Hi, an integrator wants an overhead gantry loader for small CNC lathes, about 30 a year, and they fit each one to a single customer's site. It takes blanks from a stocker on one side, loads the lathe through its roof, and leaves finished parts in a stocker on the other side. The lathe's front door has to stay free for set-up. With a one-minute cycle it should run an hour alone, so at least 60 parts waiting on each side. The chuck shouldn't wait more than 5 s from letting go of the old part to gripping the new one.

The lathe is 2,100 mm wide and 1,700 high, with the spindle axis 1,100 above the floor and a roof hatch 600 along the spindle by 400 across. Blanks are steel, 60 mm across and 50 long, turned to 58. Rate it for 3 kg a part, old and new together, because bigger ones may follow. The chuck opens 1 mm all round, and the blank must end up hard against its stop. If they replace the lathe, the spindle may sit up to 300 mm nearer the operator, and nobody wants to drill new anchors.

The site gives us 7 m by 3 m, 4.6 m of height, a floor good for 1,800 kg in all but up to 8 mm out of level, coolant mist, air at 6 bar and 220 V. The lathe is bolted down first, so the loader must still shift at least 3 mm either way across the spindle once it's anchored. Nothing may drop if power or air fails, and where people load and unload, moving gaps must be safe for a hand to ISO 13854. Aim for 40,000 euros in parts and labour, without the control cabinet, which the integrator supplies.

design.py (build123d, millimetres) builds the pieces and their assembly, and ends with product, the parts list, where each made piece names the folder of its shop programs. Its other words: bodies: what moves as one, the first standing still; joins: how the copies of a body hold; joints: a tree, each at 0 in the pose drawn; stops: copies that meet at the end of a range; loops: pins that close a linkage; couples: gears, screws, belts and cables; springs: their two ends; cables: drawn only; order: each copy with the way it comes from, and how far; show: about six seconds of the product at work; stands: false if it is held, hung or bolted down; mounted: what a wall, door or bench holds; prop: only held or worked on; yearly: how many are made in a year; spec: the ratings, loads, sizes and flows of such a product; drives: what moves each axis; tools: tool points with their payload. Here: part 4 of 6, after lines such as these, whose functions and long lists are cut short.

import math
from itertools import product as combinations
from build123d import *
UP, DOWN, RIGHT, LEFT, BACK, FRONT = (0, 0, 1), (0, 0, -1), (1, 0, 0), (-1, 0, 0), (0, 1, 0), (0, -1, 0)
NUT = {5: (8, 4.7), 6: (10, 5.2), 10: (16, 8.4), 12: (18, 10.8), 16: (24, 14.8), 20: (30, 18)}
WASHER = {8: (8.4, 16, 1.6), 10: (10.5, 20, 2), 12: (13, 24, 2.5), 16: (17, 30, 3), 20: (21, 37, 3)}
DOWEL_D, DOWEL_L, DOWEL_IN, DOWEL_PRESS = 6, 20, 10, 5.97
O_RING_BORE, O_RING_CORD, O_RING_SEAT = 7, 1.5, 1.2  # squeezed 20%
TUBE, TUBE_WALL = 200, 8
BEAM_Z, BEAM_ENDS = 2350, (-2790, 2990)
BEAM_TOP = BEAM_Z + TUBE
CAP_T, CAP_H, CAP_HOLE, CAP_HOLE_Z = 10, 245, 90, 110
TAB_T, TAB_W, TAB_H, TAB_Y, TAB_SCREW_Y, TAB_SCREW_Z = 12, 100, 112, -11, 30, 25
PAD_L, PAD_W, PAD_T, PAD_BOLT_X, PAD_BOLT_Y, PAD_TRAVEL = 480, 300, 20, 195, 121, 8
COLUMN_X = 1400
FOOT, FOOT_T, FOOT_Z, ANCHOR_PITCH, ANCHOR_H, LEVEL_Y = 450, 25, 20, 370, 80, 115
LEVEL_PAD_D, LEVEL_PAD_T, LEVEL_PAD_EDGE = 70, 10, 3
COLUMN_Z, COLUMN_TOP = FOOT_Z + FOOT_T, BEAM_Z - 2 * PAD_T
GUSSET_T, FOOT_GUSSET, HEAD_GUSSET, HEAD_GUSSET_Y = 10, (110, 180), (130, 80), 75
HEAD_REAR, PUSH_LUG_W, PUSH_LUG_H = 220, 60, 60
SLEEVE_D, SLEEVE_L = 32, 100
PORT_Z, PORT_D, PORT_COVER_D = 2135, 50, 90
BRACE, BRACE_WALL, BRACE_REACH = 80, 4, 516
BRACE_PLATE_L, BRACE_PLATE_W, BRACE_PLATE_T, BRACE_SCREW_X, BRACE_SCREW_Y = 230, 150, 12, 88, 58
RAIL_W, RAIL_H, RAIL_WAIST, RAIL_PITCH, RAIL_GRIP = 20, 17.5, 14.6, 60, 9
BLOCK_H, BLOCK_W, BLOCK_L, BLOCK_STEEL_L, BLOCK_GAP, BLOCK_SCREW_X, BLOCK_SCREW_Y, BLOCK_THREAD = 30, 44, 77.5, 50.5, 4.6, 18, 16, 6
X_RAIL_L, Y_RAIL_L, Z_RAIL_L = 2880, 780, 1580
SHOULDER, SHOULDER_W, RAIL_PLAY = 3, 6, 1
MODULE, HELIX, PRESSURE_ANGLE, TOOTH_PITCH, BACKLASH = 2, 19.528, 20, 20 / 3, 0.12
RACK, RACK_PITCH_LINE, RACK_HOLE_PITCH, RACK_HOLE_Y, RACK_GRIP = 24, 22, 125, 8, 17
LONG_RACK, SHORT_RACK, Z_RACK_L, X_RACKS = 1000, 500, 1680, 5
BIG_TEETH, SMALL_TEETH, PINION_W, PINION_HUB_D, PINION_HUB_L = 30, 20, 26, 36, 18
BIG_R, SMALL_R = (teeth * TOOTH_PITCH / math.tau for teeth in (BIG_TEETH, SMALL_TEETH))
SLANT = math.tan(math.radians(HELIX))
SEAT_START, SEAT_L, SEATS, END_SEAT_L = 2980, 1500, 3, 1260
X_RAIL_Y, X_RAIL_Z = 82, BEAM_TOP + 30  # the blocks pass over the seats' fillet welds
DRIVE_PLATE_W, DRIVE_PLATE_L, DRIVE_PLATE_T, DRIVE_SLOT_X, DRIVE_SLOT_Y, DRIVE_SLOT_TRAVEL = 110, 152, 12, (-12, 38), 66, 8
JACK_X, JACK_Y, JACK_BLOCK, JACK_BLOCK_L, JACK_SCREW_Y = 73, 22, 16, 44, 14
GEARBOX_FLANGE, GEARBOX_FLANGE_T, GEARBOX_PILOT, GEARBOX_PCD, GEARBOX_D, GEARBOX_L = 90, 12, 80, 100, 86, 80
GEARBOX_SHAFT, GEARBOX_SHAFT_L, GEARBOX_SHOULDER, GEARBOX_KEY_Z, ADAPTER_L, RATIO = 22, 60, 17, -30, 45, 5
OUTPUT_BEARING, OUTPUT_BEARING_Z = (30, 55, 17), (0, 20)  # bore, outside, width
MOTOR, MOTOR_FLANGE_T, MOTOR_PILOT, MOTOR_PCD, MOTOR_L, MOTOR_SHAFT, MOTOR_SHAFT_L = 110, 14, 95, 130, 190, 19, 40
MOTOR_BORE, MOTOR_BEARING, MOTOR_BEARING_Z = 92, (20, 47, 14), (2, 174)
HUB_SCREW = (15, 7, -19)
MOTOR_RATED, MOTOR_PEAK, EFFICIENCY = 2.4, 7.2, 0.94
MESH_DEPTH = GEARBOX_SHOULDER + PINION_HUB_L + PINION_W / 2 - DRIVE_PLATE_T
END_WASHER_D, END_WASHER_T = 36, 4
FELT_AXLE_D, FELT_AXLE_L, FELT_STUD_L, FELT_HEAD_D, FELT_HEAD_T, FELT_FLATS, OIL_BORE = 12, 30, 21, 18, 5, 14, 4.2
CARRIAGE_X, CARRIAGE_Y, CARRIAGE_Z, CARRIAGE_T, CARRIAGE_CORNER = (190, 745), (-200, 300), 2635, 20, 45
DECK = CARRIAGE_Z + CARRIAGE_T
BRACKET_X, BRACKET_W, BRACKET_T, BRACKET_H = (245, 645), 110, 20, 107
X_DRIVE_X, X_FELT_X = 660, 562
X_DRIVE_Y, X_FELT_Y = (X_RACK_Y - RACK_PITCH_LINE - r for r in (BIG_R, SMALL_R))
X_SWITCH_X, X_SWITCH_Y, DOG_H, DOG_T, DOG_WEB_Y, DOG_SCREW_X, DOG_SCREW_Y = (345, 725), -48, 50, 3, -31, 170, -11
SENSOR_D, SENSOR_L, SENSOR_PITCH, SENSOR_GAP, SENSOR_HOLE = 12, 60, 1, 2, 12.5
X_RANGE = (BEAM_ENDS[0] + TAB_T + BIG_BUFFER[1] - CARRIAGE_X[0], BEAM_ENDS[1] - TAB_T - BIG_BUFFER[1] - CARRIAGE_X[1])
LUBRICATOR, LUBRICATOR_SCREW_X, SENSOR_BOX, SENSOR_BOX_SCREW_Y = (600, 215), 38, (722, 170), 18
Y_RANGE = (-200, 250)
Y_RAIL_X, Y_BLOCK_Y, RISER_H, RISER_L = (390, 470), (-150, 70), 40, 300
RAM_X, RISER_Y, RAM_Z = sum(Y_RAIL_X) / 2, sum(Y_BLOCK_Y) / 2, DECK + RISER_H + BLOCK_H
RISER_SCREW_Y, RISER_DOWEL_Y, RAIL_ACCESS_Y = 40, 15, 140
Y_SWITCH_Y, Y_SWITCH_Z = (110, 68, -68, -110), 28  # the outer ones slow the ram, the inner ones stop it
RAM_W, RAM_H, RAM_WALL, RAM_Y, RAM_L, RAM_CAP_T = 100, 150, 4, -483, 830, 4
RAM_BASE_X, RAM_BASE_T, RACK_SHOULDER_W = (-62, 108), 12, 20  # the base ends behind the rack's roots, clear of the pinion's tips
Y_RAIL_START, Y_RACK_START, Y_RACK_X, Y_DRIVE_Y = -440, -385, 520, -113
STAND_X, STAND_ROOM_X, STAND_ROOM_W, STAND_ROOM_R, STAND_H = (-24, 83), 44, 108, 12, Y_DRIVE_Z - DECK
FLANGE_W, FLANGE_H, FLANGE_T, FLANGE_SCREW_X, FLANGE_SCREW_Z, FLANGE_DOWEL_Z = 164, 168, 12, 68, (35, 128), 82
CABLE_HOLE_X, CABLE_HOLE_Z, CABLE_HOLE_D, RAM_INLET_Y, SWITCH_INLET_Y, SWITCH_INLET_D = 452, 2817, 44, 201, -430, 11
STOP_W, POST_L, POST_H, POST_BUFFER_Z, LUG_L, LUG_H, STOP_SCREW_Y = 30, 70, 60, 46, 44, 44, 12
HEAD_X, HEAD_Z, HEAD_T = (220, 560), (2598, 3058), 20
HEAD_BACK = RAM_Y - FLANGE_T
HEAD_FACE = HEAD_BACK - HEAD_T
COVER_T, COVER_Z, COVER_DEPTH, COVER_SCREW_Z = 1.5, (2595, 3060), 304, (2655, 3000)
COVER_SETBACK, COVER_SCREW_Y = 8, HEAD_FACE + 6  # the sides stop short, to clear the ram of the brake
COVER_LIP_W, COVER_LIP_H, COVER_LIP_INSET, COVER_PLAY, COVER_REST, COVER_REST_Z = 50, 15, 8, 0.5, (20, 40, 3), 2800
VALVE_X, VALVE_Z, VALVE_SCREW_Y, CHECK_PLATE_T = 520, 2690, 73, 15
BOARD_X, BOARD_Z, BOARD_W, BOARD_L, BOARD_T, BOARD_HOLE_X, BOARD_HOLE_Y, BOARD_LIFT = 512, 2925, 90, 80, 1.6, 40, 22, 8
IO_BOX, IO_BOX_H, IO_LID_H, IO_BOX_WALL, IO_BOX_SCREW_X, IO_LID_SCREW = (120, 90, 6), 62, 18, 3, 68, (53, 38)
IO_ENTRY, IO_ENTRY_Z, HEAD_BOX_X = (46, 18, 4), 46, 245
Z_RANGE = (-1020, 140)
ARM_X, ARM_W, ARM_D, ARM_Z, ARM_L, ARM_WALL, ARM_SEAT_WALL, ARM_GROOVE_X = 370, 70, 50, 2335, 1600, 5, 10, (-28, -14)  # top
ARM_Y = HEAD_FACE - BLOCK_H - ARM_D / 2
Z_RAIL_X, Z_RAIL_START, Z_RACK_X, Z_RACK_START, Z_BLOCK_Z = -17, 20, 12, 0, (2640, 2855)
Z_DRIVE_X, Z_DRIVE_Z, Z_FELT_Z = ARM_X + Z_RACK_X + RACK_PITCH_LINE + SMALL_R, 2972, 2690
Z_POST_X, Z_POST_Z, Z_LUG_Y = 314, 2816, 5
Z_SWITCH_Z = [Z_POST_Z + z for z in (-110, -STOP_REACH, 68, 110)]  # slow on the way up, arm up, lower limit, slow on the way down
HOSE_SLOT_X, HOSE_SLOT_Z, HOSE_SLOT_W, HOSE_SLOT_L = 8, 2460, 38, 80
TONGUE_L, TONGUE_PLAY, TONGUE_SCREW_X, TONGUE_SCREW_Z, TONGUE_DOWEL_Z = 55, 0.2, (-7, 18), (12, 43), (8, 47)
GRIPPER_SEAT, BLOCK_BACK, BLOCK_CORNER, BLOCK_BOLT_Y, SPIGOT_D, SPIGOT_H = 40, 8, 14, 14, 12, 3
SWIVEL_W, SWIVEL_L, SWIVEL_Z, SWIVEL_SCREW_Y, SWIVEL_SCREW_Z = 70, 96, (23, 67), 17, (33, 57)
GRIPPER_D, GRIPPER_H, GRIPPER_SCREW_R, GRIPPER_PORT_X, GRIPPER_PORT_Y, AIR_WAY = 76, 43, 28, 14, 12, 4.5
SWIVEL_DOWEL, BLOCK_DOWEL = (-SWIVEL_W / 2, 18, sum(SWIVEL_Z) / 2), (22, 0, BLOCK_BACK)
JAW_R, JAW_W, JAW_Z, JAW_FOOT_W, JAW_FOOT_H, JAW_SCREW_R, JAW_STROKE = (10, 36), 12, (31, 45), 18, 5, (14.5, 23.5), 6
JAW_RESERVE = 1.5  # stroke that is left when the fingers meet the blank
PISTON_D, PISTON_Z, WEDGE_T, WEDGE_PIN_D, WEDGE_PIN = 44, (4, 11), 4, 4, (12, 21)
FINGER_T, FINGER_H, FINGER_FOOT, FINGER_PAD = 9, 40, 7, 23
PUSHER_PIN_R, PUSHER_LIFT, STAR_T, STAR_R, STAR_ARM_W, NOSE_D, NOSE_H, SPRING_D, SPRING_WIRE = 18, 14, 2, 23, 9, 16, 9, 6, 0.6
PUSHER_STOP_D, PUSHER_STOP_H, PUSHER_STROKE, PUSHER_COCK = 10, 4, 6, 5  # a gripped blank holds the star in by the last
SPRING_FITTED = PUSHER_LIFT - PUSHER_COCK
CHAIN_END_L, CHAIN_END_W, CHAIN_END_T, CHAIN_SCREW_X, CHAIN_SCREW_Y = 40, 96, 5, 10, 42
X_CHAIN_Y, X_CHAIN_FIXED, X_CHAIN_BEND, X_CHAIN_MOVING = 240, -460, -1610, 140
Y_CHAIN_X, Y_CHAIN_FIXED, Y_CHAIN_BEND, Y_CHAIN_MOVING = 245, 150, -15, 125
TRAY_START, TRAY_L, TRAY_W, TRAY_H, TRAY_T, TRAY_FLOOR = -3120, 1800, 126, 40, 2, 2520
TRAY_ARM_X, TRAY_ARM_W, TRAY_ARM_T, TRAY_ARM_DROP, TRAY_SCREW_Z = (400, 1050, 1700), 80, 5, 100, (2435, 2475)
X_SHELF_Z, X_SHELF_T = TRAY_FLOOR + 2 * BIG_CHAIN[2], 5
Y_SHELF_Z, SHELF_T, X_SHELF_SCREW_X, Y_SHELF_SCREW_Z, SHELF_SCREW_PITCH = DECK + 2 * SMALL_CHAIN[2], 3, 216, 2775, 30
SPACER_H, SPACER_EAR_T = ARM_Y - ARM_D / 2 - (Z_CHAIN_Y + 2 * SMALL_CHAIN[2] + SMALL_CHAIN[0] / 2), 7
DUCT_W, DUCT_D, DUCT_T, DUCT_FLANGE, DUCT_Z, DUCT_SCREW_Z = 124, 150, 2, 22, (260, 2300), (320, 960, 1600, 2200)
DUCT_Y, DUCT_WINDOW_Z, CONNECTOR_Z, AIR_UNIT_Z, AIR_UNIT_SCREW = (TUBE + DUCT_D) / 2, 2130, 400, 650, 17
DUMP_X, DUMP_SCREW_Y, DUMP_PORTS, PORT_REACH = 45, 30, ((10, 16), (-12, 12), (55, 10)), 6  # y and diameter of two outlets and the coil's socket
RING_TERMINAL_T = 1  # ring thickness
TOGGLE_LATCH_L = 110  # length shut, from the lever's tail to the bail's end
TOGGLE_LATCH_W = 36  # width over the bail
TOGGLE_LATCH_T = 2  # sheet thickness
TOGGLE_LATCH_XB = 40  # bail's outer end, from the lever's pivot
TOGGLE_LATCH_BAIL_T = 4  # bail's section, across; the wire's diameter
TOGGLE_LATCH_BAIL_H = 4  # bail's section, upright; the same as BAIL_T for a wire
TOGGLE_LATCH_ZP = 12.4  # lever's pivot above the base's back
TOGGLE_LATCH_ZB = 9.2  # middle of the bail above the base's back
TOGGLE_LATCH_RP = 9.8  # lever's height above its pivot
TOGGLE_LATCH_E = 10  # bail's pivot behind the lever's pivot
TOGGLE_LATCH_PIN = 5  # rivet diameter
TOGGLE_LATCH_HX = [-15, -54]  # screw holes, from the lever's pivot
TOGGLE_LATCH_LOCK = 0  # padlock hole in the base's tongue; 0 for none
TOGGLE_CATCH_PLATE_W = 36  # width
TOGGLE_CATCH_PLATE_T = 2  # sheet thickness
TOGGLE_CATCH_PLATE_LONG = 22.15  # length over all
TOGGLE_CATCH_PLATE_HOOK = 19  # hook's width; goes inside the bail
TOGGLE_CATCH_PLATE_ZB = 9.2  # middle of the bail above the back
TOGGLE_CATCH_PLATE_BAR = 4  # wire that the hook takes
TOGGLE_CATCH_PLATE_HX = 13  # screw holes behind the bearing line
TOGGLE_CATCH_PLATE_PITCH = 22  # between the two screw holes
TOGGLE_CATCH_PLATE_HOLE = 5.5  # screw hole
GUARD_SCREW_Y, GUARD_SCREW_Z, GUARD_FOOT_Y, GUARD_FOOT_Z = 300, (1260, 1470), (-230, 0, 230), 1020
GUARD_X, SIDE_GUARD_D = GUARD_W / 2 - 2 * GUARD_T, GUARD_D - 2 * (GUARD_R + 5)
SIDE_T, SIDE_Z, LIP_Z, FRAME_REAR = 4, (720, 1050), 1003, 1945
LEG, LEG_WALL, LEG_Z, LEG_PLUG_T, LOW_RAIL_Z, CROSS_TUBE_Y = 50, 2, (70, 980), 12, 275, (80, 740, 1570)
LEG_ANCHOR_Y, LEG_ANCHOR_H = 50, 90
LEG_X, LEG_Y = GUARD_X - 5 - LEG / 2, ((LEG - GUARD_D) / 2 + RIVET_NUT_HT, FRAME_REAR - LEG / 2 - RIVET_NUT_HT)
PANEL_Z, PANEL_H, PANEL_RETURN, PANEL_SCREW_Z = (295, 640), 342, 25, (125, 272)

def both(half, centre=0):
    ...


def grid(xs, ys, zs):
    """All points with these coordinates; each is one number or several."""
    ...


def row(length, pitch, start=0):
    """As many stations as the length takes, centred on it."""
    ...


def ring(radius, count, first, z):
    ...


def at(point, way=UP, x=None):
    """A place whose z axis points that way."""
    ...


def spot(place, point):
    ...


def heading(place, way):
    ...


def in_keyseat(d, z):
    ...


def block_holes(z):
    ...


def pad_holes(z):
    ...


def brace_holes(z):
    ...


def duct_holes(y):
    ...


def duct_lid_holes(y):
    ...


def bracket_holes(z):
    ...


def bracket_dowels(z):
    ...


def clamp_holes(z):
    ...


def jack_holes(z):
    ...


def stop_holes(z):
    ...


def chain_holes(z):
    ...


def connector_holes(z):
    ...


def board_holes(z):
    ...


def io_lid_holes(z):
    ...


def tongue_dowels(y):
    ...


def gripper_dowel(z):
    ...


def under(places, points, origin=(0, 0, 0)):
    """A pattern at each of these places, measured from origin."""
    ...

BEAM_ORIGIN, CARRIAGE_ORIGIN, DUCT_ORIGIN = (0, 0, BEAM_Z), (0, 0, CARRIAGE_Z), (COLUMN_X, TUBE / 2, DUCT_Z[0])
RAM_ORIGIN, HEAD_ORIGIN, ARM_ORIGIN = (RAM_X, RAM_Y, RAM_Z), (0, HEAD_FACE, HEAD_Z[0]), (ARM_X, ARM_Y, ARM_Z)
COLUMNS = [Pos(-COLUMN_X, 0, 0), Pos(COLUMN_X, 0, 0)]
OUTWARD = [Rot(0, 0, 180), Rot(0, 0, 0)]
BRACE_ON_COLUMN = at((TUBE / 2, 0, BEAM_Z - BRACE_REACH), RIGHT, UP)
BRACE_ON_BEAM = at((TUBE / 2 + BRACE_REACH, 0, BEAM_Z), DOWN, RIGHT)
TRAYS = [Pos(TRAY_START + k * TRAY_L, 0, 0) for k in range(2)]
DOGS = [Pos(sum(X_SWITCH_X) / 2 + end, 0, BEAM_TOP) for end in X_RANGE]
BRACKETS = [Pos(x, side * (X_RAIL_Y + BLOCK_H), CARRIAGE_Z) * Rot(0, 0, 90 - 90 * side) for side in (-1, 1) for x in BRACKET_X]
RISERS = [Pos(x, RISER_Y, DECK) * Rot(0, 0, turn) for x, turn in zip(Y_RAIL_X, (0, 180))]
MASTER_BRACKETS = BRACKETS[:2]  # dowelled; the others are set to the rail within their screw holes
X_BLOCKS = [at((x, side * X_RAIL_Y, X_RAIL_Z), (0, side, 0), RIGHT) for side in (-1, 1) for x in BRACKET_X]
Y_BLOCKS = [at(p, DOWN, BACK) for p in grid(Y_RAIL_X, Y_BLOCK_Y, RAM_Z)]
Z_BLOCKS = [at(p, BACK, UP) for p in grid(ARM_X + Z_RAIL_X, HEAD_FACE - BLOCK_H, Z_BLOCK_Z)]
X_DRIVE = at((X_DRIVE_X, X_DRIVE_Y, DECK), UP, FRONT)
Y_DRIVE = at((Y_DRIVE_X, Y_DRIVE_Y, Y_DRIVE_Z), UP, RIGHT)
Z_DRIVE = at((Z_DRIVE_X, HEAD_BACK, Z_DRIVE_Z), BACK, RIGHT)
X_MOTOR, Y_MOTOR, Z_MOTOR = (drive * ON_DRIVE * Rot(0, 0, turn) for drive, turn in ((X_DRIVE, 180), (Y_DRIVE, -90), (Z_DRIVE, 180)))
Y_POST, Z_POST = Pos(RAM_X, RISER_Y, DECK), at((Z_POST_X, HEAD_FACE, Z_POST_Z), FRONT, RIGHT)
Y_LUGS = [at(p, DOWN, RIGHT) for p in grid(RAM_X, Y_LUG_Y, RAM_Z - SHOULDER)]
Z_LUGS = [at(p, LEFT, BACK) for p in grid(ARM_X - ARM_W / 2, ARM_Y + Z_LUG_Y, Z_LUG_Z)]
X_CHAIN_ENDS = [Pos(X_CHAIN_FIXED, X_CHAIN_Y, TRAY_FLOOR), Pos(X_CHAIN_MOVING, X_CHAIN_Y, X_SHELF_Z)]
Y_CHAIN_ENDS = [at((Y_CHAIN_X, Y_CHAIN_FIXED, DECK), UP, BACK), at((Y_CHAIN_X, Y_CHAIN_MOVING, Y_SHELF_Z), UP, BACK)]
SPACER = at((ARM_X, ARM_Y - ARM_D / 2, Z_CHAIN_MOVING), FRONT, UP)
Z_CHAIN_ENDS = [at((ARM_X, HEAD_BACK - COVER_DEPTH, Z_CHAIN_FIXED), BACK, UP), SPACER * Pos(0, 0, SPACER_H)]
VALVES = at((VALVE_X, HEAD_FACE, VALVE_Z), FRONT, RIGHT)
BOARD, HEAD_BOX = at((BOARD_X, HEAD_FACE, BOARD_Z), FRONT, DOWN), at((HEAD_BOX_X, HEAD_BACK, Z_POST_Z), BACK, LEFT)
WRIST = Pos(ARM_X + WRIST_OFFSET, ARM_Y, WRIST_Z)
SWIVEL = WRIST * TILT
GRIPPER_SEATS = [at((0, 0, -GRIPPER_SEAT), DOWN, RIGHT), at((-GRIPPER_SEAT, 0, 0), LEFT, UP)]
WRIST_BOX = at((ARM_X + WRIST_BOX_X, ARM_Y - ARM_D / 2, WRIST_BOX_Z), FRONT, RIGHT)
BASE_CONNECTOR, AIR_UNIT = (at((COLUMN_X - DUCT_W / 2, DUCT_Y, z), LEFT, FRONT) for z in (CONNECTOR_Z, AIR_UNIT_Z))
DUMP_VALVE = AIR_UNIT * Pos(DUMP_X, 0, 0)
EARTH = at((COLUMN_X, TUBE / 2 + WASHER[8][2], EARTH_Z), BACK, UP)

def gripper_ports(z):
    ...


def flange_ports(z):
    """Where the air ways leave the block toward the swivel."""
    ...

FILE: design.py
def make_toggle_latch_lever():
    wire = max(TOGGLE_LATCH_BAIL_T, TOGGLE_LATCH_BAIL_H / 1.4)
    wide = TOGGLE_LATCH_W - 2 * wire - 2
    top = TOGGLE_LATCH_ZP + TOGGLE_LATCH_RP
    tail = TOGGLE_LATCH_XB - TOGGLE_LATCH_L
    with BuildPart() as lever:
        with BuildSketch(Plane.XZ):  # the flanges, deep at the pivots
            with Locations((0, TOGGLE_LATCH_ZP)):
                Circle(TOGGLE_LATCH_RP)
            with Locations((-TOGGLE_LATCH_E, TOGGLE_LATCH_ZB)):
                Circle(wire / 2 + TOGGLE_LATCH_T)
            with Locations((0.72 * tail, top - TOGGLE_LATCH_T)):
                Circle(TOGGLE_LATCH_T)
            make_hull()
        extrude(amount=wide / 2, both=True)
        with Locations((tail / 2, 0, top - TOGGLE_LATCH_T - 50)):
            Box(4 * TOGGLE_LATCH_L, wide - 2 * TOGGLE_LATCH_T, 100, mode=Mode.SUBTRACT)
        with Locations((50, 0, top)):
            Box(100, wide - 2 * TOGGLE_LATCH_T, 4 * TOGGLE_LATCH_T, mode=Mode.SUBTRACT)
        with BuildSketch(Plane.XZ):  # the finger tab, bent up a little
            Polygon((0.7 * tail, top - TOGGLE_LATCH_T), (0.85 * tail, top - TOGGLE_LATCH_T), (tail, top + TOGGLE_LATCH_T), (tail, top + 2 * TOGGLE_LATCH_T), (0.85 * tail, top), (0.7 * tail, top), align=None)
        extrude(amount=wide / 2, both=True)
        fillet(lever.edges().filter_by(Axis.Z).group_by(Axis.X)[0], wide / 7)
        with Locations(Location((0, 0, TOGGLE_LATCH_ZP), (90, 0, 0))):
            Cylinder(TOGGLE_LATCH_PIN / 2 + 0.05, 2 * wide, mode=Mode.SUBTRACT)
        with Locations(Location((-TOGGLE_LATCH_E, 0, TOGGLE_LATCH_ZB), (90, 0, 0))):
            Cylinder(wire / 2 + 0.05, 2 * wide, mode=Mode.SUBTRACT)
        if TOGGLE_LATCH_LOCK:  # slot for the padlock's tongue
            near = sum(TOGGLE_LATCH_HX) / 2 + TOGGLE_LATCH_LOCK / 2 + 3.5
            far = -math.hypot(sum(TOGGLE_LATCH_HX) / 2, TOGGLE_LATCH_RP + TOGGLE_LATCH_LOCK / 2 + 1) - TOGGLE_LATCH_LOCK / 2 - 2.5
            with Locations(((near + far) / 2, 0, top)):
                Box(near - far, TOGGLE_LATCH_T + 1, 4 * TOGGLE_LATCH_T, mode=Mode.SUBTRACT)
    return lever.part


def make_toggle_latch_bail():
    wire = max(TOGGLE_LATCH_BAIL_T, TOGGLE_LATCH_BAIL_H / 1.4)
    y = (TOGGLE_LATCH_W - TOGGLE_LATCH_BAIL_T) / 2
    back = -TOGGLE_LATCH_E - wire / 2
    with BuildPart() as bail:
        with BuildLine():
            path = FilletPolyline((back, -y, TOGGLE_LATCH_ZB), (TOGGLE_LATCH_XB - TOGGLE_LATCH_BAIL_T / 2, -y, TOGGLE_LATCH_ZB), (TOGGLE_LATCH_XB - TOGGLE_LATCH_BAIL_T / 2, y, TOGGLE_LATCH_ZB), (back, y, TOGGLE_LATCH_ZB), radius=1.3 * wire)
        with BuildSketch(Plane((back, -y, TOGGLE_LATCH_ZB), x_dir=(0, 1, 0), z_dir=(1, 0, 0))):
            if TOGGLE_LATCH_BAIL_T == TOGGLE_LATCH_BAIL_H:
                Circle(TOGGLE_LATCH_BAIL_T / 2)
            else:
                Rectangle(TOGGLE_LATCH_BAIL_T, TOGGLE_LATCH_BAIL_H)
        sweep(path=path)
        for side in (-1, 1):  # the ends turn in, through the lever's flanges
            with Locations(Location((-TOGGLE_LATCH_E, side * (TOGGLE_LATCH_W / 2 - wire - 1 - TOGGLE_LATCH_T + y) / 2, TOGGLE_LATCH_ZB), (90, 0, 0))):
                Cylinder(wire / 2, y - (TOGGLE_LATCH_W / 2 - wire - 1 - TOGGLE_LATCH_T))
    return bail.part


def make_toggle_catch_plate_plate():
    rear = TOGGLE_CATCH_PLATE_LONG - TOGGLE_CATCH_PLATE_T
    top = TOGGLE_CATCH_PLATE_ZB + 0.75 * TOGGLE_CATCH_PLATE_BAR  # where the hook starts to curl over the bail
    with BuildPart() as plate:
        with Locations(((rear + 0.2) / 2, 0, TOGGLE_CATCH_PLATE_T / 2)):
            Box(rear - 0.2, TOGGLE_CATCH_PLATE_W, TOGGLE_CATCH_PLATE_T)
        fillet(plate.edges().filter_by(Axis.Z), 1.5 * TOGGLE_CATCH_PLATE_T)
        with BuildSketch(Plane.XZ):  # the hook, bent up from the plate
            with Locations((-TOGGLE_CATCH_PLATE_T / 2, top / 2 + TOGGLE_CATCH_PLATE_T / 2)):
                Rectangle(TOGGLE_CATCH_PLATE_T, top - TOGGLE_CATCH_PLATE_T)
            with Locations((0, TOGGLE_CATCH_PLATE_T)):
                Circle(TOGGLE_CATCH_PLATE_T)
            with Locations((TOGGLE_CATCH_PLATE_BAR, top)):
                Circle(TOGGLE_CATCH_PLATE_BAR + TOGGLE_CATCH_PLATE_T)
                Circle(TOGGLE_CATCH_PLATE_BAR, mode=Mode.SUBTRACT)
            with Locations((TOGGLE_CATCH_PLATE_BAR + 50, top)):
                Rectangle(100, 6 * TOGGLE_CATCH_PLATE_BAR, mode=Mode.SUBTRACT)
            with Locations((TOGGLE_CATCH_PLATE_BAR / 2, top - 1.5 * TOGGLE_CATCH_PLATE_BAR)):
                Rectangle(TOGGLE_CATCH_PLATE_BAR, 3 * TOGGLE_CATCH_PLATE_BAR, mode=Mode.SUBTRACT)
            with Locations((TOGGLE_CATCH_PLATE_T, TOGGLE_CATCH_PLATE_T / 2)):
                Rectangle(2 * TOGGLE_CATCH_PLATE_T, TOGGLE_CATCH_PLATE_T)
        extrude(amount=TOGGLE_CATCH_PLATE_HOOK / 2, both=True)
        with Locations((TOGGLE_CATCH_PLATE_HX, -TOGGLE_CATCH_PLATE_PITCH / 2, TOGGLE_CATCH_PLATE_T), (TOGGLE_CATCH_PLATE_HX, TOGGLE_CATCH_PLATE_PITCH / 2, TOGGLE_CATCH_PLATE_T)):
            Hole(TOGGLE_CATCH_PLATE_HOLE / 2)
    return plate.part


# ---------------------------------------------------------------- where each copy stands, in the order of assembly

PLACES, BODIES, JOINS, JOINTS, COUPLES, DRIVES, LOOPS, STOPS, SPRINGS = {}, {"frame": []}, [], [], [], [], [], [], []


def fit(body, piece, *places):
    """Stands copies of a piece on a body, and gives their names."""
    known = PLACES.setdefault(piece, [])
    names = [f"{piece}-{len(known) + k}" for k in range(1, len(places) + 1)]
    known += places
    BODIES.setdefault(body, []).extend(names)
    return names


def put(names, way=UP, travel=150):
    return {"put": names, "from": way, "travel": travel}


def each(names, way=UP, travel=150):
    return [put([name], way, travel) for name in names]


def group(name, steps, way=UP, travel=300):
    return [{"group": name, "steps": steps}, put(["@" + name], way, travel)]


def fasten(body, piece, way, points, place=Location(), travel=45):
    """The step that puts in a screw, nut, washer or pin at each point."""
    return put(fit(body, piece, *(place * at(p, way) for p in points)), heading(place, way), travel)


def join(how, names, other):
    JOINS.extend([name, other[0], how] for name in names)
    return names


def hinge(name, on, moves, place, **more):
    JOINTS.append({"name": name, "type": "hinge", "on": on, "moves": moves, "at": place.position, "axis": heading(place, UP), **more})


def slide(name, on, moves, point, way, travel, **more):
    JOINTS.append({"name": name, "type": "slide", "on": on, "moves": moves, "at": point, "axis": way, "range": travel, **more})


def mount_rail(body, piece, length, place, blocks=()):
    return [put(fit(body, piece, place) + list(blocks), heading(place, UP), 60),
            fasten(body, "Cap screw M5x20" if body == "arm" else "Cap screw M5x16", UP, grid(row(length, RAIL_PITCH), 0, RAIL_GRIP), place, 30)]


def mount_rack(body, piece, length, place):
    return [put(fit(body, piece, place), heading(place, UP), 60),
            fasten(body, "Cap screw M6x30" if body == "arm" else "Cap screw M6x25", UP, grid(row(length, RACK_HOLE_PITCH), RACK_HOLE_Y, RACK_GRIP), place)]


def meshed(pinion, rack, radius):
    """The pinion's place, turned so that a tooth stands in a gap of the rack."""
    x, _, z = spot(rack.inverse(), pinion.position)
    along = x + (z - RACK / 2) * SLANT
    roll = (round(along / TOOTH_PITCH) * TOOTH_PITCH - along) / radius
    tooth = heading(pinion.inverse() * rack, (math.sin(roll), -math.cos(roll), 0))
    return pinion * Rot(0, 0, math.degrees(math.atan2(tooth[1], tooth[0])))


def servo_drive(axis, body, drive, motor, rack, rack_name, radius, sense, speed):
    """Plate, gearbox, pinion and motor are built on the bench, slid into mesh, and set by the jack screw."""
    output, rotor, way = f"{axis} pinion", f"{axis} rotor", heading(drive, UP)
    down, face = heading(drive, DOWN), drive * Pos(0, 0, DRIVE_PLATE_T)
    wheel = meshed(drive * Pos(0, 0, -MESH_DEPTH), rack, radius)
    shaft = wheel * Pos(0, 0, MESH_DEPTH + DRIVE_PLATE_T)
    carrier, sun, case, armature = fit(output, "Gearbox carrier", shaft), fit(rotor, "Gearbox sun", motor), fit(body, "Servo case", motor), fit(rotor, "Servo rotor", motor)
    gearbox = (fit(body, "Gearbox housing", face) + fit(body, "Gearbox adapter", motor * Pos(0, 0, -ADAPTER_L)) + carrier + sun
               + fit(body, "Gearbox bearing", *(face * Pos(0, 0, z) for z in OUTPUT_BEARING_Z)))
    servo = (case + join("clamp", armature, sun) + fit(body, "Servo stator", motor) + fit(body, "Servo encoder", motor)
             + fit(body, "Servo bearing", *(motor * Pos(0, 0, z) for z in MOTOR_BEARING_Z))
             + fit(body, "Power plug", PLUGS[axis][0]) + fit(body, "Encoder plug", PLUGS[axis][1])
             + (fit(body, "Servo brake", motor) if axis == "Z" else []))
    pinion = fit(output, "Small pinion" if radius == SMALL_R else "Large pinion", wheel)
    bench = [put(fit(body, "Drive plate", drive), way), put(gearbox, way),
             fasten(body, "Cap screw M6x16", DOWN, ring(GEARBOX_PCD / 2, 4, 45, 6.5), drive),
             put(fit(output, "Key", shaft * in_keyseat(GEARBOX_SHAFT, GEARBOX_KEY_Z)), heading(shaft, RIGHT), 10),
             put(pinion, down),
             fasten(output, "End washer", DOWN, [(0, 0, -PINION_W / 2)], wheel),
             fasten(output, "Cap screw M8x20", DOWN, [(0, 0, -PINION_W / 2 - END_WASHER_T)], wheel),
             put(servo, way),
             fasten(body, "Cap screw M8x30", UP, ring(MOTOR_PCD / 2, 4, 45, MOTOR_FLANGE_T), motor),
             fasten(rotor, "Cap screw M5x20", BACK, [HUB_SCREW], motor, 75)]
    hinge(output, body, output, wheel)
    hinge(rotor, body, rotor, motor)
    COUPLES.append({"follows": output, "drive": axis, "ratio": sense * math.degrees(1 / radius), "between": pinion + [rack_name]})
    COUPLES.append({"follows": rotor, "drive": output, "ratio": RATIO, "between": sun + carrier, "unit": True})
    rated, peak = (round(torque * RATIO * EFFICIENCY * 1000 / radius) for torque in (MOTOR_RATED, MOTOR_PEAK))
    DRIVES.append({"joint": axis, "by": case + armature, "rated": rated, "peak": peak, "speed": speed, "brake": axis == "Z"})
    jack_z = JACK_BLOCK / 2
    return [{"group": f"{axis} drive", "steps": bench},
            {"put": [f"@{axis} drive"], "path": [heading(drive, (5, 0, 0)), heading(drive, (0, 0, 80))]},
            fasten(body, "Washer M8", UP, clamp_holes(DRIVE_PLATE_T), drive),
            fasten(body, "Cap screw M8x30", UP, clamp_holes(DRIVE_PLATE_T + WASHER[8][2]), drive),
            *group(f"{axis} jack", [put(fit(body, "Jack block", drive * Pos(JACK_X, JACK_Y, 0)), way),
                                    fasten(body, "Thin nut M6", RIGHT, [(JACK_X + JACK_BLOCK / 2, JACK_Y, jack_z)], drive),
                                    fasten(body, "Hexagon bolt M6x35", RIGHT, [(DRIVE_PLATE_W / 2 + 35, JACK_Y, jack_z)], drive)], way, 40),
            fasten(body, "Cap screw M5x25", UP, jack_holes(JACK_BLOCK), drive)]


def felt_oiler(axis, body, place, rack, rack_name, sense):
    """place: on the plate's face, looking at the felt pinion."""
    name, wheel = f"{axis} felt", meshed(place * Pos(0, 0, MESH_DEPTH - CARRIAGE_T) * Rot(180, 0, 0), rack, SMALL_R)
    felt = fit(name, "Felt pinion", wheel)
    hinge(name, body, name, wheel)
    COUPLES.append({"follows": name, "drive": axis, "ratio": sense * math.degrees(1 / SMALL_R), "between": felt + [rack_name]})
    return [put(felt, heading(place, UP)), put(fit(body, "Felt axle", place), heading(place, UP)),
            fasten(body, "Oil fitting", DOWN, [(0, 0, -FELT_STUD_L)], place)]


def switch(body, face, way, wall):
    """A proximity switch whose barrel runs that way from its face, locked by a nut so far along it."""
    place = at(face, way)
    return [put(fit(body, "Proximity switch", place), way, 70), fasten(body, "Thin nut M12x1", UP, [(0, 0, wall)], place, 70)]


def dowelled(body, piece, way, points, place):
    """The step that presses a dowel into the piece at each point of a face that looks that way."""
    step = fasten(body, "Dowel", way, [Vector(p) - Vector(way) * DOWEL_IN for p in points], place)
    join("press", step["put"], piece)
    return step


def pinned(body, piece, way, *pairs):
    """The step that presses a dowel and a diamond pin into the piece, down to each pair of points; the diamond takes up the error in their pitch."""
    dowels = fit(body, "Dowel", *(at(a, way) for a, _ in pairs))
    diamonds = fit(body, "Diamond pin", *(at(b, way, Vector(b) - Vector(a)) for a, b in pairs))
    return put(join("press", dowels + diamonds, piece), way, 45)


def stop_block(body, piece, place):
    """Its dowel takes the blow, so that the screws only hold it down."""
    stop = fit(body, piece, place)
    return group(stop[0].lower() + " with dowel", [put(stop), dowelled(body, stop, DOWN, [(0, 0, 0)], place)], heading(place, UP), 20)


def stop_post(body, place):
    steps = [*stop_block(body, "Stop post", place), fasten(body, "Cap screw M6x50", UP, stop_holes(POST_H - 25), place, 80)]
    return steps + [fasten(body, "Small buffer", (0, side, 0), [(0, side * POST_L / 2, POST_BUFFER_Z)], place, 15) for side in (-1, 1)]


def stop_lug(body, place):
    return [*stop_block(body, "Stop lug", place), fasten(body, "Cap screw M6x30", UP, stop_holes(LUG_H - 24), place, 100)]


def chain_end(body, piece, place, screw, grip):
    return [put(fit(body, piece, place), heading(place, UP), 40), fasten(body, screw, DOWN, chain_holes(-grip), place, 30)]


def chain_bend(axis, on, piece, place, way, travel):
    name = f"{axis} chain"
    slide(name, on, name, place.position, way, [end / 2 for end in travel], slack=True)
    COUPLES.append({"follows": name, "drive": axis, "ratio": 0.5, "cable": True})
    return put(fit(name, piece, place), heading(place, RIGHT), 200)


def nut_plate(place, tube, travel):
    """It is pushed in from the tube's open end."""
    return put(join("weld", fit("frame", "Nut plate", place * Pos(0, 0, -TUBE_WALL - BRACE_PLATE_T)), tube), heading(place, RIGHT), travel)


def build_column(name, column, outward):
    foot, tube = fit("frame", "Foot plate", column * Pos(0, 0, FOOT_Z)), fit("frame", name, column * outward * Pos(0, 0, COLUMN_Z))
    head = fit("frame", "Column head", column * Pos(0, 0, COLUMN_TOP))
    steps = [put(foot), put(join("weld", tube, foot)), nut_plate(column * outward * BRACE_ON_COLUMN, tube, 650), put(join("weld", head, tube))]
    for turn in (Rot(0, 0, a) for a in (0, 90, 180, 270)):
        rib = fit("frame", "Foot gusset", column * turn * at((TUBE / 2, 0, COLUMN_Z), FRONT, RIGHT))
        steps.append(put(join("weld", join("weld", rib, foot), tube), heading(turn, (1, 0, 1))))
    for way in (LEFT, RIGHT):
        ribs = fit("frame", "Head gusset", *(column * at(p, (0, way[0], 0), way) for p in grid(way[0] * TUBE / 2, both(HEAD_GUSSET_Y), COLUMN_TOP)))
        steps.append(put(join("weld", join("weld", ribs, head), tube), (way[0], 0, -1)))
    lugs = fit("frame", "Push lug", *(column * at(p, FRONT, RIGHT) for p in grid(both(PAD_BOLT_X), HEAD_REAR + PAD_T, COLUMN_TOP)))
    steps.append(put(join("weld", lugs, head), BACK))
    level, anchors = (both(ANCHOR_PITCH / 2), both(LEVEL_Y)), (both(ANCHOR_PITCH / 2), both(ANCHOR_PITCH / 2))
    covers = [fasten("frame", "Port cover", way, [(way[0] * TUBE / 2, 0, PORT_Z)], column) for way in (LEFT, RIGHT)]
    return [fasten("frame", "Column anchor", UP, grid(*anchors, 0), column), fasten("frame", "Levelling pad", UP, grid(*level, 0), column),
            *group(f"{name} weldment".lower(), steps), *covers,
            *(fasten("frame", "Hexagon bolt M20x60", UP, [p], column, 100) for p in grid(*level, LEVEL_PAD_T + 60)),
            fasten("frame", "Washer M20", UP, grid(*anchors, COLUMN_Z), column),
            *(fasten("frame", "Nut M20", UP, [p], column) for p in grid(*anchors, COLUMN_Z + WASHER[20][2]))]


def build_beam():
    tube = fit("frame", "Beam tube", Pos(BEAM_ORIGIN))
    weldment = [put(tube), put(join("weld", fit("frame", "Beam pad", *(c * Pos(0, 0, BEAM_Z - PAD_T) for c in COLUMNS)), tube), DOWN)]
    weldment += [nut_plate(column * outward * BRACE_ON_BEAM, tube, 1150) for column, outward in zip(COLUMNS, OUTWARD)]
    seats = [Pos(SEAT_START - k * SEAT_L, 0, BEAM_TOP) for k in range(SEATS + 1)]
    for side in ("Front", "Rear"):
        weldment += each(join("weld", fit("frame", f"{side} seat", *seats[:-1]) + fit("frame", f"{side} end seat", seats[-1]), tube))
    for way, x in zip((LEFT, RIGHT), (BEAM_ENDS[0] - CAP_T, BEAM_ENDS[1])):
        weldment.append(put(join("weld", fit("frame", "End cap", at((x, 0, BEAM_Z), RIGHT, BACK)), tube), way))
    steps = group("beam", weldment)
    for k, (column, outward) in enumerate(zip(COLUMNS, OUTWARD), 1):
        sleeve_z, place, centre = COLUMN_TOP - SLEEVE_L, column * outward, (BRACE_REACH + BRACE_PLATE_T) / 2
        strut = fit("frame", "Brace tube", place * at((TUBE / 2 + centre, 0, BEAM_Z - centre), (-1, 0, 1), (1, 0, 1)))
        plates = [place * BRACE_ON_COLUMN, place * BRACE_ON_BEAM]
        steps += [fasten("frame", "Washer M16", UP, pad_holes(BEAM_Z), column),
                  fasten("frame", "Hexagon bolt M16x180", UP, pad_holes(BEAM_Z + WASHER[16][2]), column, 190),
                  fasten("frame", "Bolt sleeve", DOWN, pad_holes(COLUMN_TOP), column, 150),
                  fasten("frame", "Nut M16", DOWN, pad_holes(sleeve_z), column),
                  fasten("frame", "Hexagon bolt M16x100", BACK, grid(both(PAD_BOLT_X), PAD_W / 2 + 100, BEAM_Z - PAD_T / 2), column, 110),
                  *group(f"brace {k}", [put(strut)] + [put(join("weld", fit("frame", "Brace plate", p), strut), heading(p, DOWN)) for p in plates], heading(place, (1, 0, -1))),
                  *(fasten("frame", "Washer M12", UP, brace_holes(BRACE_PLATE_T), p) for p in plates),
                  *(fasten("frame", "Cap screw M12x35", UP, brace_holes(BRACE_PLATE_T + WASHER[12][2]), p) for p in plates)]
    for k, way in enumerate((FRONT, BACK)):
        left, right = (at((SEAT_START - n * X_RAIL_L, way[1] * X_RAIL_Y, X_RAIL_Z), way, RIGHT) for n in (2, 1))
        steps += mount_rail("frame", "X rail", X_RAIL_L, right)
        steps += each(fit("carriage", "Rail block", *X_BLOCKS[2 * k:2 * k + 2])[::-1], LEFT, 650)
        steps += mount_rail("frame", "X rail", X_RAIL_L, left)
    steps += mount_rack("frame", "X rack set", X_RACKS * LONG_RACK + SHORT_RACK, X_RACK)
    for way, x, dog, end in zip((RIGHT, LEFT), BEAM_ENDS, DOGS, X_RANGE):
        place = at((x, TAB_Y, BEAM_TOP), way, (0, way[0], 0))
        buffer = fasten("frame", "Large buffer", UP, [(0, CARRIAGE_Z + CARRIAGE_T / 2 - BEAM_TOP, TAB_T)], place)
        STOPS.append({"joint": "X", "at": end, "between": ["Carriage plate-1"] + buffer["put"]})
        steps += [put(fit("frame", "End stop", place)), fasten("frame", "Washer M10", UP, grid(both(TAB_SCREW_Y), TAB_SCREW_Z, TAB_T), place),
                  fasten("frame", "Cap screw M10x25", UP, grid(both(TAB_SCREW_Y), TAB_SCREW_Z, TAB_T + WASHER[10][2]), place), buffer,
                  put(fit("frame", "Limit dog", dog)), fasten("frame", "Button screw M5x10", UP, grid(both(DOG_SCREW_X), DOG_SCREW_Y, DOG_T), dog)]
    return steps


def build_cable_way():
    steps = []
    for k, place in enumerate(TRAYS, 1):
        tray = fit("frame", "Chain tray", place * Pos(0, X_CHAIN_Y, TRAY_FLOOR))
        arms = fit("frame", "Tray arm", *(place * Pos(x, TUBE / 2, TRAY_FLOOR - TRAY_T) for x in TRAY_ARM_X))
        steps += [*group(f"tray {k}", [put(tray), put(join("weld", arms, tray), DOWN)], BACK),
                  fasten("frame", "Cap screw M8x16", BACK, grid(TRAY_ARM_X, TUBE / 2 + TRAY_ARM_T, TRAY_SCREW_Z), place)]
    trunk = fit("frame", "Cable duct", Pos(DUCT_ORIGIN))
    nuts = fasten("frame", "Clinch nut", FRONT, duct_lid_holes(-DUCT_T))
    join("press", nuts["put"], trunk)
    earth = [fasten("frame", "Washer M8", UP, [(0, 0, -WASHER[8][2])], EARTH),  # on bare metal
             put(fit("frame", "Earth lug", EARTH) + fit("frame", "Earth sleeve", EARTH), BACK),
             fasten("frame", "Washer M8", UP, [(0, 0, RING_TERMINAL_T)], EARTH),
             fasten("frame", "Cap screw M8x12", UP, [(0, 0, RING_TERMINAL_T + WASHER[8][2])], EARTH)]
    duct = [put(trunk), nuts, put(fit("frame", "Entry grommet", at((COLUMN_X - DUCT_W / 2, DUCT_Y, DUCT_WINDOW_Z), LEFT, BACK)), LEFT),
            put(fit("frame", "Connector", BASE_CONNECTOR), LEFT), fasten("frame", "Button screw M5x10", DOWN, connector_holes(-DUCT_T), BASE_CONNECTOR),
            put(fit("frame", "Air unit", AIR_UNIT), LEFT), fasten("frame", "Button screw M5x10", DOWN, grid(both(AIR_UNIT_SCREW), 0, -DUCT_T), AIR_UNIT),
            put(fit("frame", "Dump valve", DUMP_VALVE), LEFT), fasten("frame", "Button screw M5x10", DOWN, grid(0, both(DUMP_SCREW_Y), -DUCT_T), DUMP_VALVE)]
    return [*steps, *chain_end("frame", "Large chain end", X_CHAIN_ENDS[0], "Button screw M5x8", TRAY_T),
            *earth, *group("duct", duct, BACK), put(fit("frame", "Duct lid", Pos(DUCT_ORIGIN)), BACK),
            fasten("frame", "Button screw M6x10", BACK, under(COLUMNS[1:], duct_holes(DUCT_T)) + duct_lid_holes(DUCT_T))]


def build_carriage():
    on, plate = "carriage", fit("carriage", "Carriage plate", Pos(CARRIAGE_ORIGIN))
    bench = [put(plate), pinned(on, plate, DOWN, *(under([place], bracket_dowels(DOWEL_L - DOWEL_IN)) for place in MASTER_BRACKETS)),
             pinned(on, plate, UP, *(under([place], grid(0, both(RISER_DOWEL_Y), DOWEL_IN - DOWEL_L)) for place in RISERS))]
    for place in BRACKETS:
        bench += [put(fit(on, "Block bracket", place), DOWN), fasten(on, "Cap screw M8x25", UP, bracket_holes(CARRIAGE_T - 9), place)]
    for place in RISERS:
        blocks = [b for b in Y_BLOCKS if abs(b.position.X - place.position.X) < 1]
        riser = [put(fit(on, "Block riser", place)), put(fit(on, "Rail block", *blocks)),
                 *(fasten(on, "Cap screw M5x35", UP, block_holes(BLOCK_H + RISER_H - 10), b) for b in blocks)]
        bench += [*group(f"riser {len(PLACES['Block riser'])}", riser), fasten(on, "Cap screw M8x40", UP, grid(0, both(RISER_SCREW_Y), RISER_H - 15), place, 60)]
    for y in Y_SWITCH_Y:
        face = RAM_X - STOP_W / 2 - SENSOR_GAP
        bench += switch(on, (face, RISER_Y + y, DECK + Y_SWITCH_Z), LEFT, face - Y_RAIL_X[0] + BLOCK_W / 2 + SHOULDER_W)
    for face in grid(X_SWITCH_X, X_SWITCH_Y, X_SWITCH_FACE):
        bench += switch(on, face, UP, DECK - X_SWITCH_FACE)
    bench += [*stop_post(on, Y_POST), *chain_end(on, "Small chain end", Y_CHAIN_ENDS[0], "Cap screw M5x25", CARRIAGE_T),
              put(fit(on, "Drive stand", Y_DRIVE)), fasten(on, "Cap screw M8x25", DOWN, clamp_holes(9 - STAND_H - CARRIAGE_T), Y_DRIVE),
              put(fit(on, "X chain shelf", Pos(CARRIAGE_X[0], X_CHAIN_Y, DECK))),
              fasten(on, "Cap screw M6x16", UP, grid(X_SHELF_SCREW_X, both(SHELF_SCREW_PITCH, X_CHAIN_Y), DECK + X_SHELF_T)),
              *chain_end(on, "Large chain end", X_CHAIN_ENDS[1], "Button screw M5x10", X_SHELF_T),
              put(fit(on, "Lubricator", Pos(*LUBRICATOR, DECK))), fasten(on, "Cap screw M5x25", UP, grid(both(LUBRICATOR_SCREW_X), 0, 16), Pos(*LUBRICATOR, DECK)),
              put(fit(on, "Sensor box", Pos(*SENSOR_BOX, DECK))), fasten(on, "Cap screw M5x25", UP, grid(0, both(SENSOR_BOX_SCREW_Y), 16), Pos(*SENSOR_BOX, DECK)),
              *felt_oiler("X", on, at((X_FELT_X, X_FELT_Y, CARRIAGE_Z), DOWN), X_RACK, "X rack set-1", 1)]
    slide("X", "frame", on, (BRACKET_X[0], -X_RAIL_Y, X_RAIL_Z), RIGHT, X_RANGE)
    return [*group("carriage", bench), *(fasten(on, "Cap screw M5x25", UP, block_holes(BLOCK_H + BRACKET_T), b) for b in X_BLOCKS),
            *servo_drive("X", on, X_DRIVE, X_MOTOR, X_RACK, "X rack set-1", BIG_R, 1, 2000)]


def build_ram():
    on, centre = "ram", RAM_Z + RAM_BASE_T + RAM_H / 2
    tube, flange = fit(on, "Ram tube", Pos(RAM_ORIGIN)), fit(on, "Ram flange", at(RAM_ORIGIN, FRONT, RIGHT))
    bench = [put(tube), put(join("weld", fit(on, "Ram base", Pos(RAM_ORIGIN)), tube), DOWN), put(join("weld", flange, tube), FRONT),
             put(join("weld", fit(on, "Ram cap", at((RAM_X, RAM_Y + RAM_L, centre), BACK, RIGHT)), tube), BACK)]
    for x in Y_RAIL_X:
        bench += mount_rail(on, "Y rail", Y_RAIL_L, at((x, Y_RAIL_START, RAM_Z), DOWN, BACK))
    dowels = pinned(on, flange, FRONT, grid(both(FLANGE_SCREW_X, RAM_X), HEAD_BACK + DOWEL_IN, RAM_Z + FLANGE_DOWEL_Z))
    bench += [*mount_rack(on, "Y rack", SHORT_RACK, Y_RACK), *stop_lug(on, Y_LUGS[0]), dowels]
    slide("Y", "carriage", on, (Y_RAIL_X[0], RISER_Y, RAM_Z), BACK, Y_RANGE)
    STOPS.extend({"joint": "Y", "at": end, "between": [f"Stop lug-{k}", f"Small buffer-{k}"]} for k, end in zip((2, 1), Y_RANGE))
    wall = RAM_X - RAM_W / 2
    for piece, y in (("Large grommet", RAM_INLET_Y), ("Small grommet", SWITCH_INLET_Y)):
        bench.append(fasten(on, piece, LEFT, [(wall, y, CABLE_HOLE_Z)]))
    return [*group("ram", bench, FRONT, 620), *stop_lug(on, Y_LUGS[1]),
            put(fit(on, "Y chain shelf", Pos(wall, Y_CHAIN_MOVING, Y_SHELF_Z)), LEFT),
            fasten(on, "Button screw M4x8", LEFT, grid(wall - SHELF_T, both(SHELF_SCREW_PITCH, Y_CHAIN_MOVING), Y_SHELF_SCREW_Z)),
            *chain_end(on, "Small chain end", Y_CHAIN_ENDS[1], "Button screw M5x8", SHELF_T),
            *servo_drive("Y", "carriage", Y_DRIVE, Y_MOTOR, Y_RACK, "Y rack-1", BIG_R, -1, 1000)]

def build_head():
    arm = [put(fit("arm", "Arm", Pos(ARM_ORIGIN))), put(fit("arm", "Slot grommet", at((ARM_X + HOSE_SLOT_X, ARM_Y - ARM_D / 2, HOSE_SLOT_Z), FRONT, UP)), FRONT),
           *mount_rail("arm", "Z rail", Z_RAIL_L, at((ARM_X + Z_RAIL_X, ARM_Y + ARM_D / 2, ARM_Z + Z_RAIL_START), BACK, UP)),
           *mount_rack("arm", "Z rack", Z_RACK_L, Z_RACK),
           *each(fit("ram", "Rail block", *Z_BLOCKS)[::-1], DOWN, 650),
           put(fit("arm", "Chain spacer", SPACER), FRONT), fasten("arm", "Cap screw M5x25", UP, grid(both(CHAIN_SCREW_X), 0, SPACER_H - 10), SPACER),
           *chain_end("arm", "Small chain end", Z_CHAIN_ENDS[1], "Button screw M5x12", SPACER_EAR_T),
           *stop_lug("arm", Z_LUGS[0]), *stop_lug("arm", Z_LUGS[1])]
    switches = [step for face in grid(Z_POST_X, Z_SWITCH_FACE, Z_SWITCH_Z) for step in switch("ram", face, BACK, HEAD_BACK - Z_SWITCH_FACE)]
    head = [put(fit("ram", "Head plate", Pos(HEAD_ORIGIN))), *stop_post("ram", Z_POST), *switches,
            put(fit("ram", "Sensor box", HEAD_BOX), BACK), fasten("ram", "Cap screw M5x25", UP, grid(0, both(SENSOR_BOX_SCREW_Y), 16), HEAD_BOX),
            *group("arm", arm, FRONT), *(fasten("ram", "Cap screw M5x16", UP, block_holes(BLOCK_H + HEAD_T - 9), b) for b in Z_BLOCKS),
            *felt_oiler("Z", "ram", at((Z_DRIVE_X, HEAD_FACE, Z_FELT_Z), FRONT), Z_RACK, "Z rack-1", 1),
            put(fit("ram", "Valve bank", VALVES), FRONT), fasten("ram", "Cap screw M5x16", UP, grid(0, both(VALVE_SCREW_Y), 6), VALVES),
            put(fit("ram", "IO box", BOARD), FRONT), fasten("ram", "Cap screw M5x16", UP, grid(both(IO_BOX_SCREW_X), 0, 6), BOARD),
            put(fit("ram", "IO grommet", BOARD * at((IO_BOX[0] / 2, 0, IO_ENTRY_Z), RIGHT, BACK)), DOWN, 30),
            put(fit("ram", "IO board", BOARD * Pos(0, 0, BOARD_LIFT)), FRONT), fasten("ram", "Cap screw M3x6", UP, board_holes(BOARD_LIFT + BOARD_T), BOARD, 80),
            put(fit("ram", "IO box lid", BOARD * Pos(0, 0, IO_BOX_H)), FRONT), fasten("ram", "Cap screw M4x12", UP, io_lid_holes(IO_BOX_H + 4), BOARD)]
    slide("Z", "ram", "arm", Z_BLOCKS[0].position, UP, Z_RANGE)
    STOPS.extend({"joint": "Z", "at": end, "between": [f"Stop lug-{k}", f"Small buffer-{k}"]} for k, end in zip((4, 3), Z_RANGE))
    return [*group("head", head, FRONT), fasten("ram", "Cap screw M8x30", BACK, grid(both(FLANGE_SCREW_X), 0, FLANGE_SCREW_Z), Pos(RAM_ORIGIN)),
            fasten("ram", "Head grommet", FRONT, [(CABLE_HOLE_X, HEAD_FACE, CABLE_HOLE_Z)]),
            *servo_drive("Z", "ram", Z_DRIVE, Z_MOTOR, Z_RACK, "Z rack-1", SMALL_R, 1, 1333)]


def build_gripper(name, place, finger):
    """The piston's wedge inside the body moves all three jaws alike. A blank stops them at 0; only empty jaws close further."""
    way, stroke, jaws, fingers = heading(place, UP), (-JAW_RESERVE, JAW_STROKE - JAW_RESERVE), [], []
    body, piston = fit("wrist", "Gripper body", place), fit(name, "Gripper piston", place * Pos(0, 0, JAW_RESERVE))
    slide(name, "wrist", name, spot(place, (0, 0, PISTON_Z[1])), way, stroke)
    DRIVES.append({"joint": name, "by": body + piston, "rated": 760, "peak": 910, "speed": 30})
    for k in range(3):
        joint, turned_to = f"{name} jaw {k + 1}", place * Rot(0, 0, 120 * k) * Pos(JAW_RESERVE, 0, 0)
        jaws += fit(joint, "Gripper jaw", turned_to)
        fingers += [put(fit(joint, finger, turned_to * Pos(0, 0, JAW_Z[1])), way),
                    fasten(joint, "Cap screw M4x12", UP, grid(JAW_SCREW_R, 0, JAW_Z[1] + FINGER_FOOT), turned_to)]
        slide(joint, "wrist", joint, spot(turned_to, (sum(JAW_R) / 2, 0, JAW_Z[0])), heading(turned_to, RIGHT), stroke)
        LOOPS.append({"between": [name, joint], "type": "slot", "at": spot(turned_to, (WEDGE_PIN[0], -WEDGE_T / 2, WEDGE_PIN[1])),
                      "axis": heading(turned_to, BACK), "along": heading(turned_to, (1, 0, -1))})
    return [fasten("wrist", "O-ring", UP, gripper_ports(O_RING_SEAT / 2), place * Rot(0, 0, 180)),
            put(body + piston + jaws, way), fasten("wrist", "Cap screw M5x35", UP, ring(GRIPPER_SCREW_R, 3, 60, GRIPPER_H - 17), place, 60), *fingers]


def build_pusher(place):
    """The pick presses a sprung star in; when the jaws open in the chuck, it pushes the blank onto the seat."""
    on, star_z, pins = "pusher", GRIPPER_H + SPRING_FITTED, ring(PUSHER_PIN_R, 3, 60, GRIPPER_H)
    star = [put(fit(on, "Pusher star", place * Pos(0, 0, star_z))), fasten(on, "Pusher nose", UP, [(0, 0, star_z + STAR_T)], place),
            fasten(on, "Pusher stop", DOWN, [(0, 0, star_z)], place), fasten(on, "Cap screw M4x12", DOWN, [(0, 0, star_z - PUSHER_STOP_H)], place)]
    springs = fasten("wrist", "Pusher spring", UP, pins, place)
    slide(on, "wrist", on, spot(place, (*pins[0][:2], star_z)), heading(place, DOWN), (-PUSHER_COCK, PUSHER_STROKE - PUSHER_COCK), holds_by="load",
          after={"loading gripper": JAW_STROKE - JAW_RESERVE})
    SPRINGS.extend({"copy": name, "from": ["wrist", spot(place, pin)], "to": [on, spot(place, (*pin[:2], star_z))]} for name, pin in zip(springs["put"], pins))
    return [springs, *group("star", star, DOWN, 60), fasten("wrist", "Shoulder screw 4x16", UP, pins, place),
            fasten(on, "Blank", UP, [(0, 0, star_z + STAR_T + NOSE_H)], place)]


def build_wrist():
    loading, unloading = (WRIST * seat * Rot(0, 0, 180) for seat in GRIPPER_SEATS)
    swivel = fit("arm", "Swivel body", SWIVEL) + fit("wrist", "Swivel flange", SWIVEL)
    hinge("swivel", "arm", "wrist", SWIVEL * Pos(0, 0, SWIVEL_Z[0]), range=(0, 180))
    DRIVES.append({"joint": "swivel", "by": swivel, "rated": 4.6, "peak": 4.6, "speed": 300})
    adapter, hub = fit("arm", "Wrist adapter", Pos(ARM_ORIGIN)), fit("wrist", "Gripper block", SWIVEL)
    return [put(adapter, DOWN), pinned("arm", adapter, FRONT, under([Pos(ARM_ORIGIN)], tongue_dowels(DOWEL_L - ARM_D / 2))),
            fasten("arm", "Button screw M6x16", FRONT, grid(TONGUE_SCREW_X, -ARM_D / 2, TONGUE_SCREW_Z), Pos(ARM_ORIGIN)),
            put(fit("arm", "Sensor box", WRIST_BOX), FRONT), fasten("arm", "Cap screw M5x25", UP, grid(0, both(SENSOR_BOX_SCREW_Y), 16), WRIST_BOX),
            dowelled("arm", adapter, RIGHT, [SWIVEL_DOWEL], SWIVEL),
            put(swivel, heading(SWIVEL, RIGHT)), fasten("arm", "Cap screw M6x80", RIGHT, grid(SWIVEL_W / 2, both(SWIVEL_SCREW_Y), SWIVEL_SCREW_Z), SWIVEL, 90),
            fasten("wrist", "O-ring", DOWN, flange_ports(O_RING_SEAT / 2), SWIVEL),
            *group("gripper block", [put(hub), dowelled("wrist", hub, UP, [BLOCK_DOWEL], SWIVEL),
                                     *(dowelled("wrist", hub, UP, gripper_dowel(0), WRIST * seat) for seat in GRIPPER_SEATS)], heading(SWIVEL, DOWN), 150),
            fasten("wrist", "Cap screw M6x50", DOWN, grid(0, both(BLOCK_BOLT_Y), BLOCK_BACK - 40), SWIVEL, 70),
            *build_gripper("loading gripper", loading, "Finger"), *build_gripper("unloading gripper", unloading, "Unloading finger"), *build_pusher(loading)]


def build_cover():
    wrap = fit("ram", "Cover", Pos(0, HEAD_BACK, COVER_Z[0]))
    rests = fit("ram", "Cover rest", *(at((x, HEAD_FACE - COVER_PLAY, COVER_REST_Z), FRONT, way) for x, way in zip(HEAD_X, (RIGHT, LEFT))))
    bench = [put(wrap), put(join("weld", rests, wrap), BACK), put(join("weld", fit("ram", "Cover top", Pos(0, HEAD_BACK, COVER_Z[1] - COVER_T)), wrap)),
             *chain_end("ram", "Small chain end", Z_CHAIN_ENDS[0], "Button screw M5x8", COVER_T)]
    return [chain_bend("X", "frame", "Large chain bend", X_BEND, RIGHT, X_RANGE), chain_bend("Y", "carriage", "Small chain bend", Y_BEND, BACK, Y_RANGE),
            {"group": "cover", "steps": bench}, {"put": ["@cover"], "path": [(0, 0, COVER_LIP_H), (0, -400, 0)]},
            chain_bend("Z", "ram", "Small chain bend", Z_BEND, UP, Z_RANGE),
            *(fasten("ram", "Button screw M5x10", way, grid(x + way[0] * COVER_T, COVER_SCREW_Y, COVER_SCREW_Z)) for way, x in zip((LEFT, RIGHT), HEAD_X))]


def build_stocker_frame(name, place):
    corners = [place * Pos(x, y, z) * Rot(0, 0, 180 * (y > 0)) for x, y, z in grid(both(LEG_X), LEG_Y, LEG_Z[0])]
    legs = fit("frame", "Leg", *corners)
    steps = [put(legs)]
    for leg, corner in zip(legs, corners):
        steps.append(put(join("weld", fit("frame", "Leg plug", corner * Pos(0, 0, -LEG_PLUG_T)), [leg]), DOWN))
    for k in range(2):
        long = fit("frame", "Long rail", place * at((both(LEG_X)[k], LEG_Y[0] + LEG / 2, LOW_RAIL_Z), BACK, RIGHT))
        end = fit("frame", "End rail", place * at((LEG / 2 - LEG_X, LEG_Y[k], LOW_RAIL_Z), RIGHT, BACK))
        join("weld", legs[2 * k:2 * k + 2], long)
        join("weld", legs[k::2], end)
        steps += [put(long, (2 * k - 1, 0, 0)), put(end, (0, 2 * k - 1, 0))]
    for k, piece in enumerate(("Left side plate", "Side plate")):
        side = fit("frame", piece, place)
        join("weld", legs[2 * k:2 * k + 2], side)
        nuts = fasten("frame", "Clinch nut", (1 - 2 * k, 0, 0), grid(both(GUARD_X - SIDE_T)[k], GUARD_FOOT_Y, GUARD_FOOT_Z), place, 20)
        join("press", nuts["put"], side)
        steps += [put(side, UP, 300), nuts]
    for k, (leg, corner) in enumerate(zip(legs, corners)):
        heights = [low + z - LEG_Z[0] for low in PANEL_Z[k % 2:] for z in PANEL_SCREW_Z]
        steps.append(fasten("frame", "Rivet nut", FRONT, grid(0, -LEG / 2, heights), corner))
        join("crimp", steps[-1]["put"], [leg])
    feet = fit("frame", "Levelling foot", *(corner * Pos(0, 0, -LEG_Z[0]) for corner in corners))
    return [fasten("frame", "Stocker anchor", UP, under(corners, [(0, LEG_ANCHOR_Y, -LEG_Z[0])])),
            fasten("frame", "Nut M12", UP, under(corners, [(0, LEG_ANCHOR_Y, -LEG_PLUG_T - NUT[12][1])])),
            *group(f"{name} frame", [*steps, *build_stocker_bed(name, place), put(feet, DOWN)]),
            *(fasten("frame", "Nut M12", UP, [(0, LEG_ANCHOR_Y, 0)], corner) for corner in corners)]
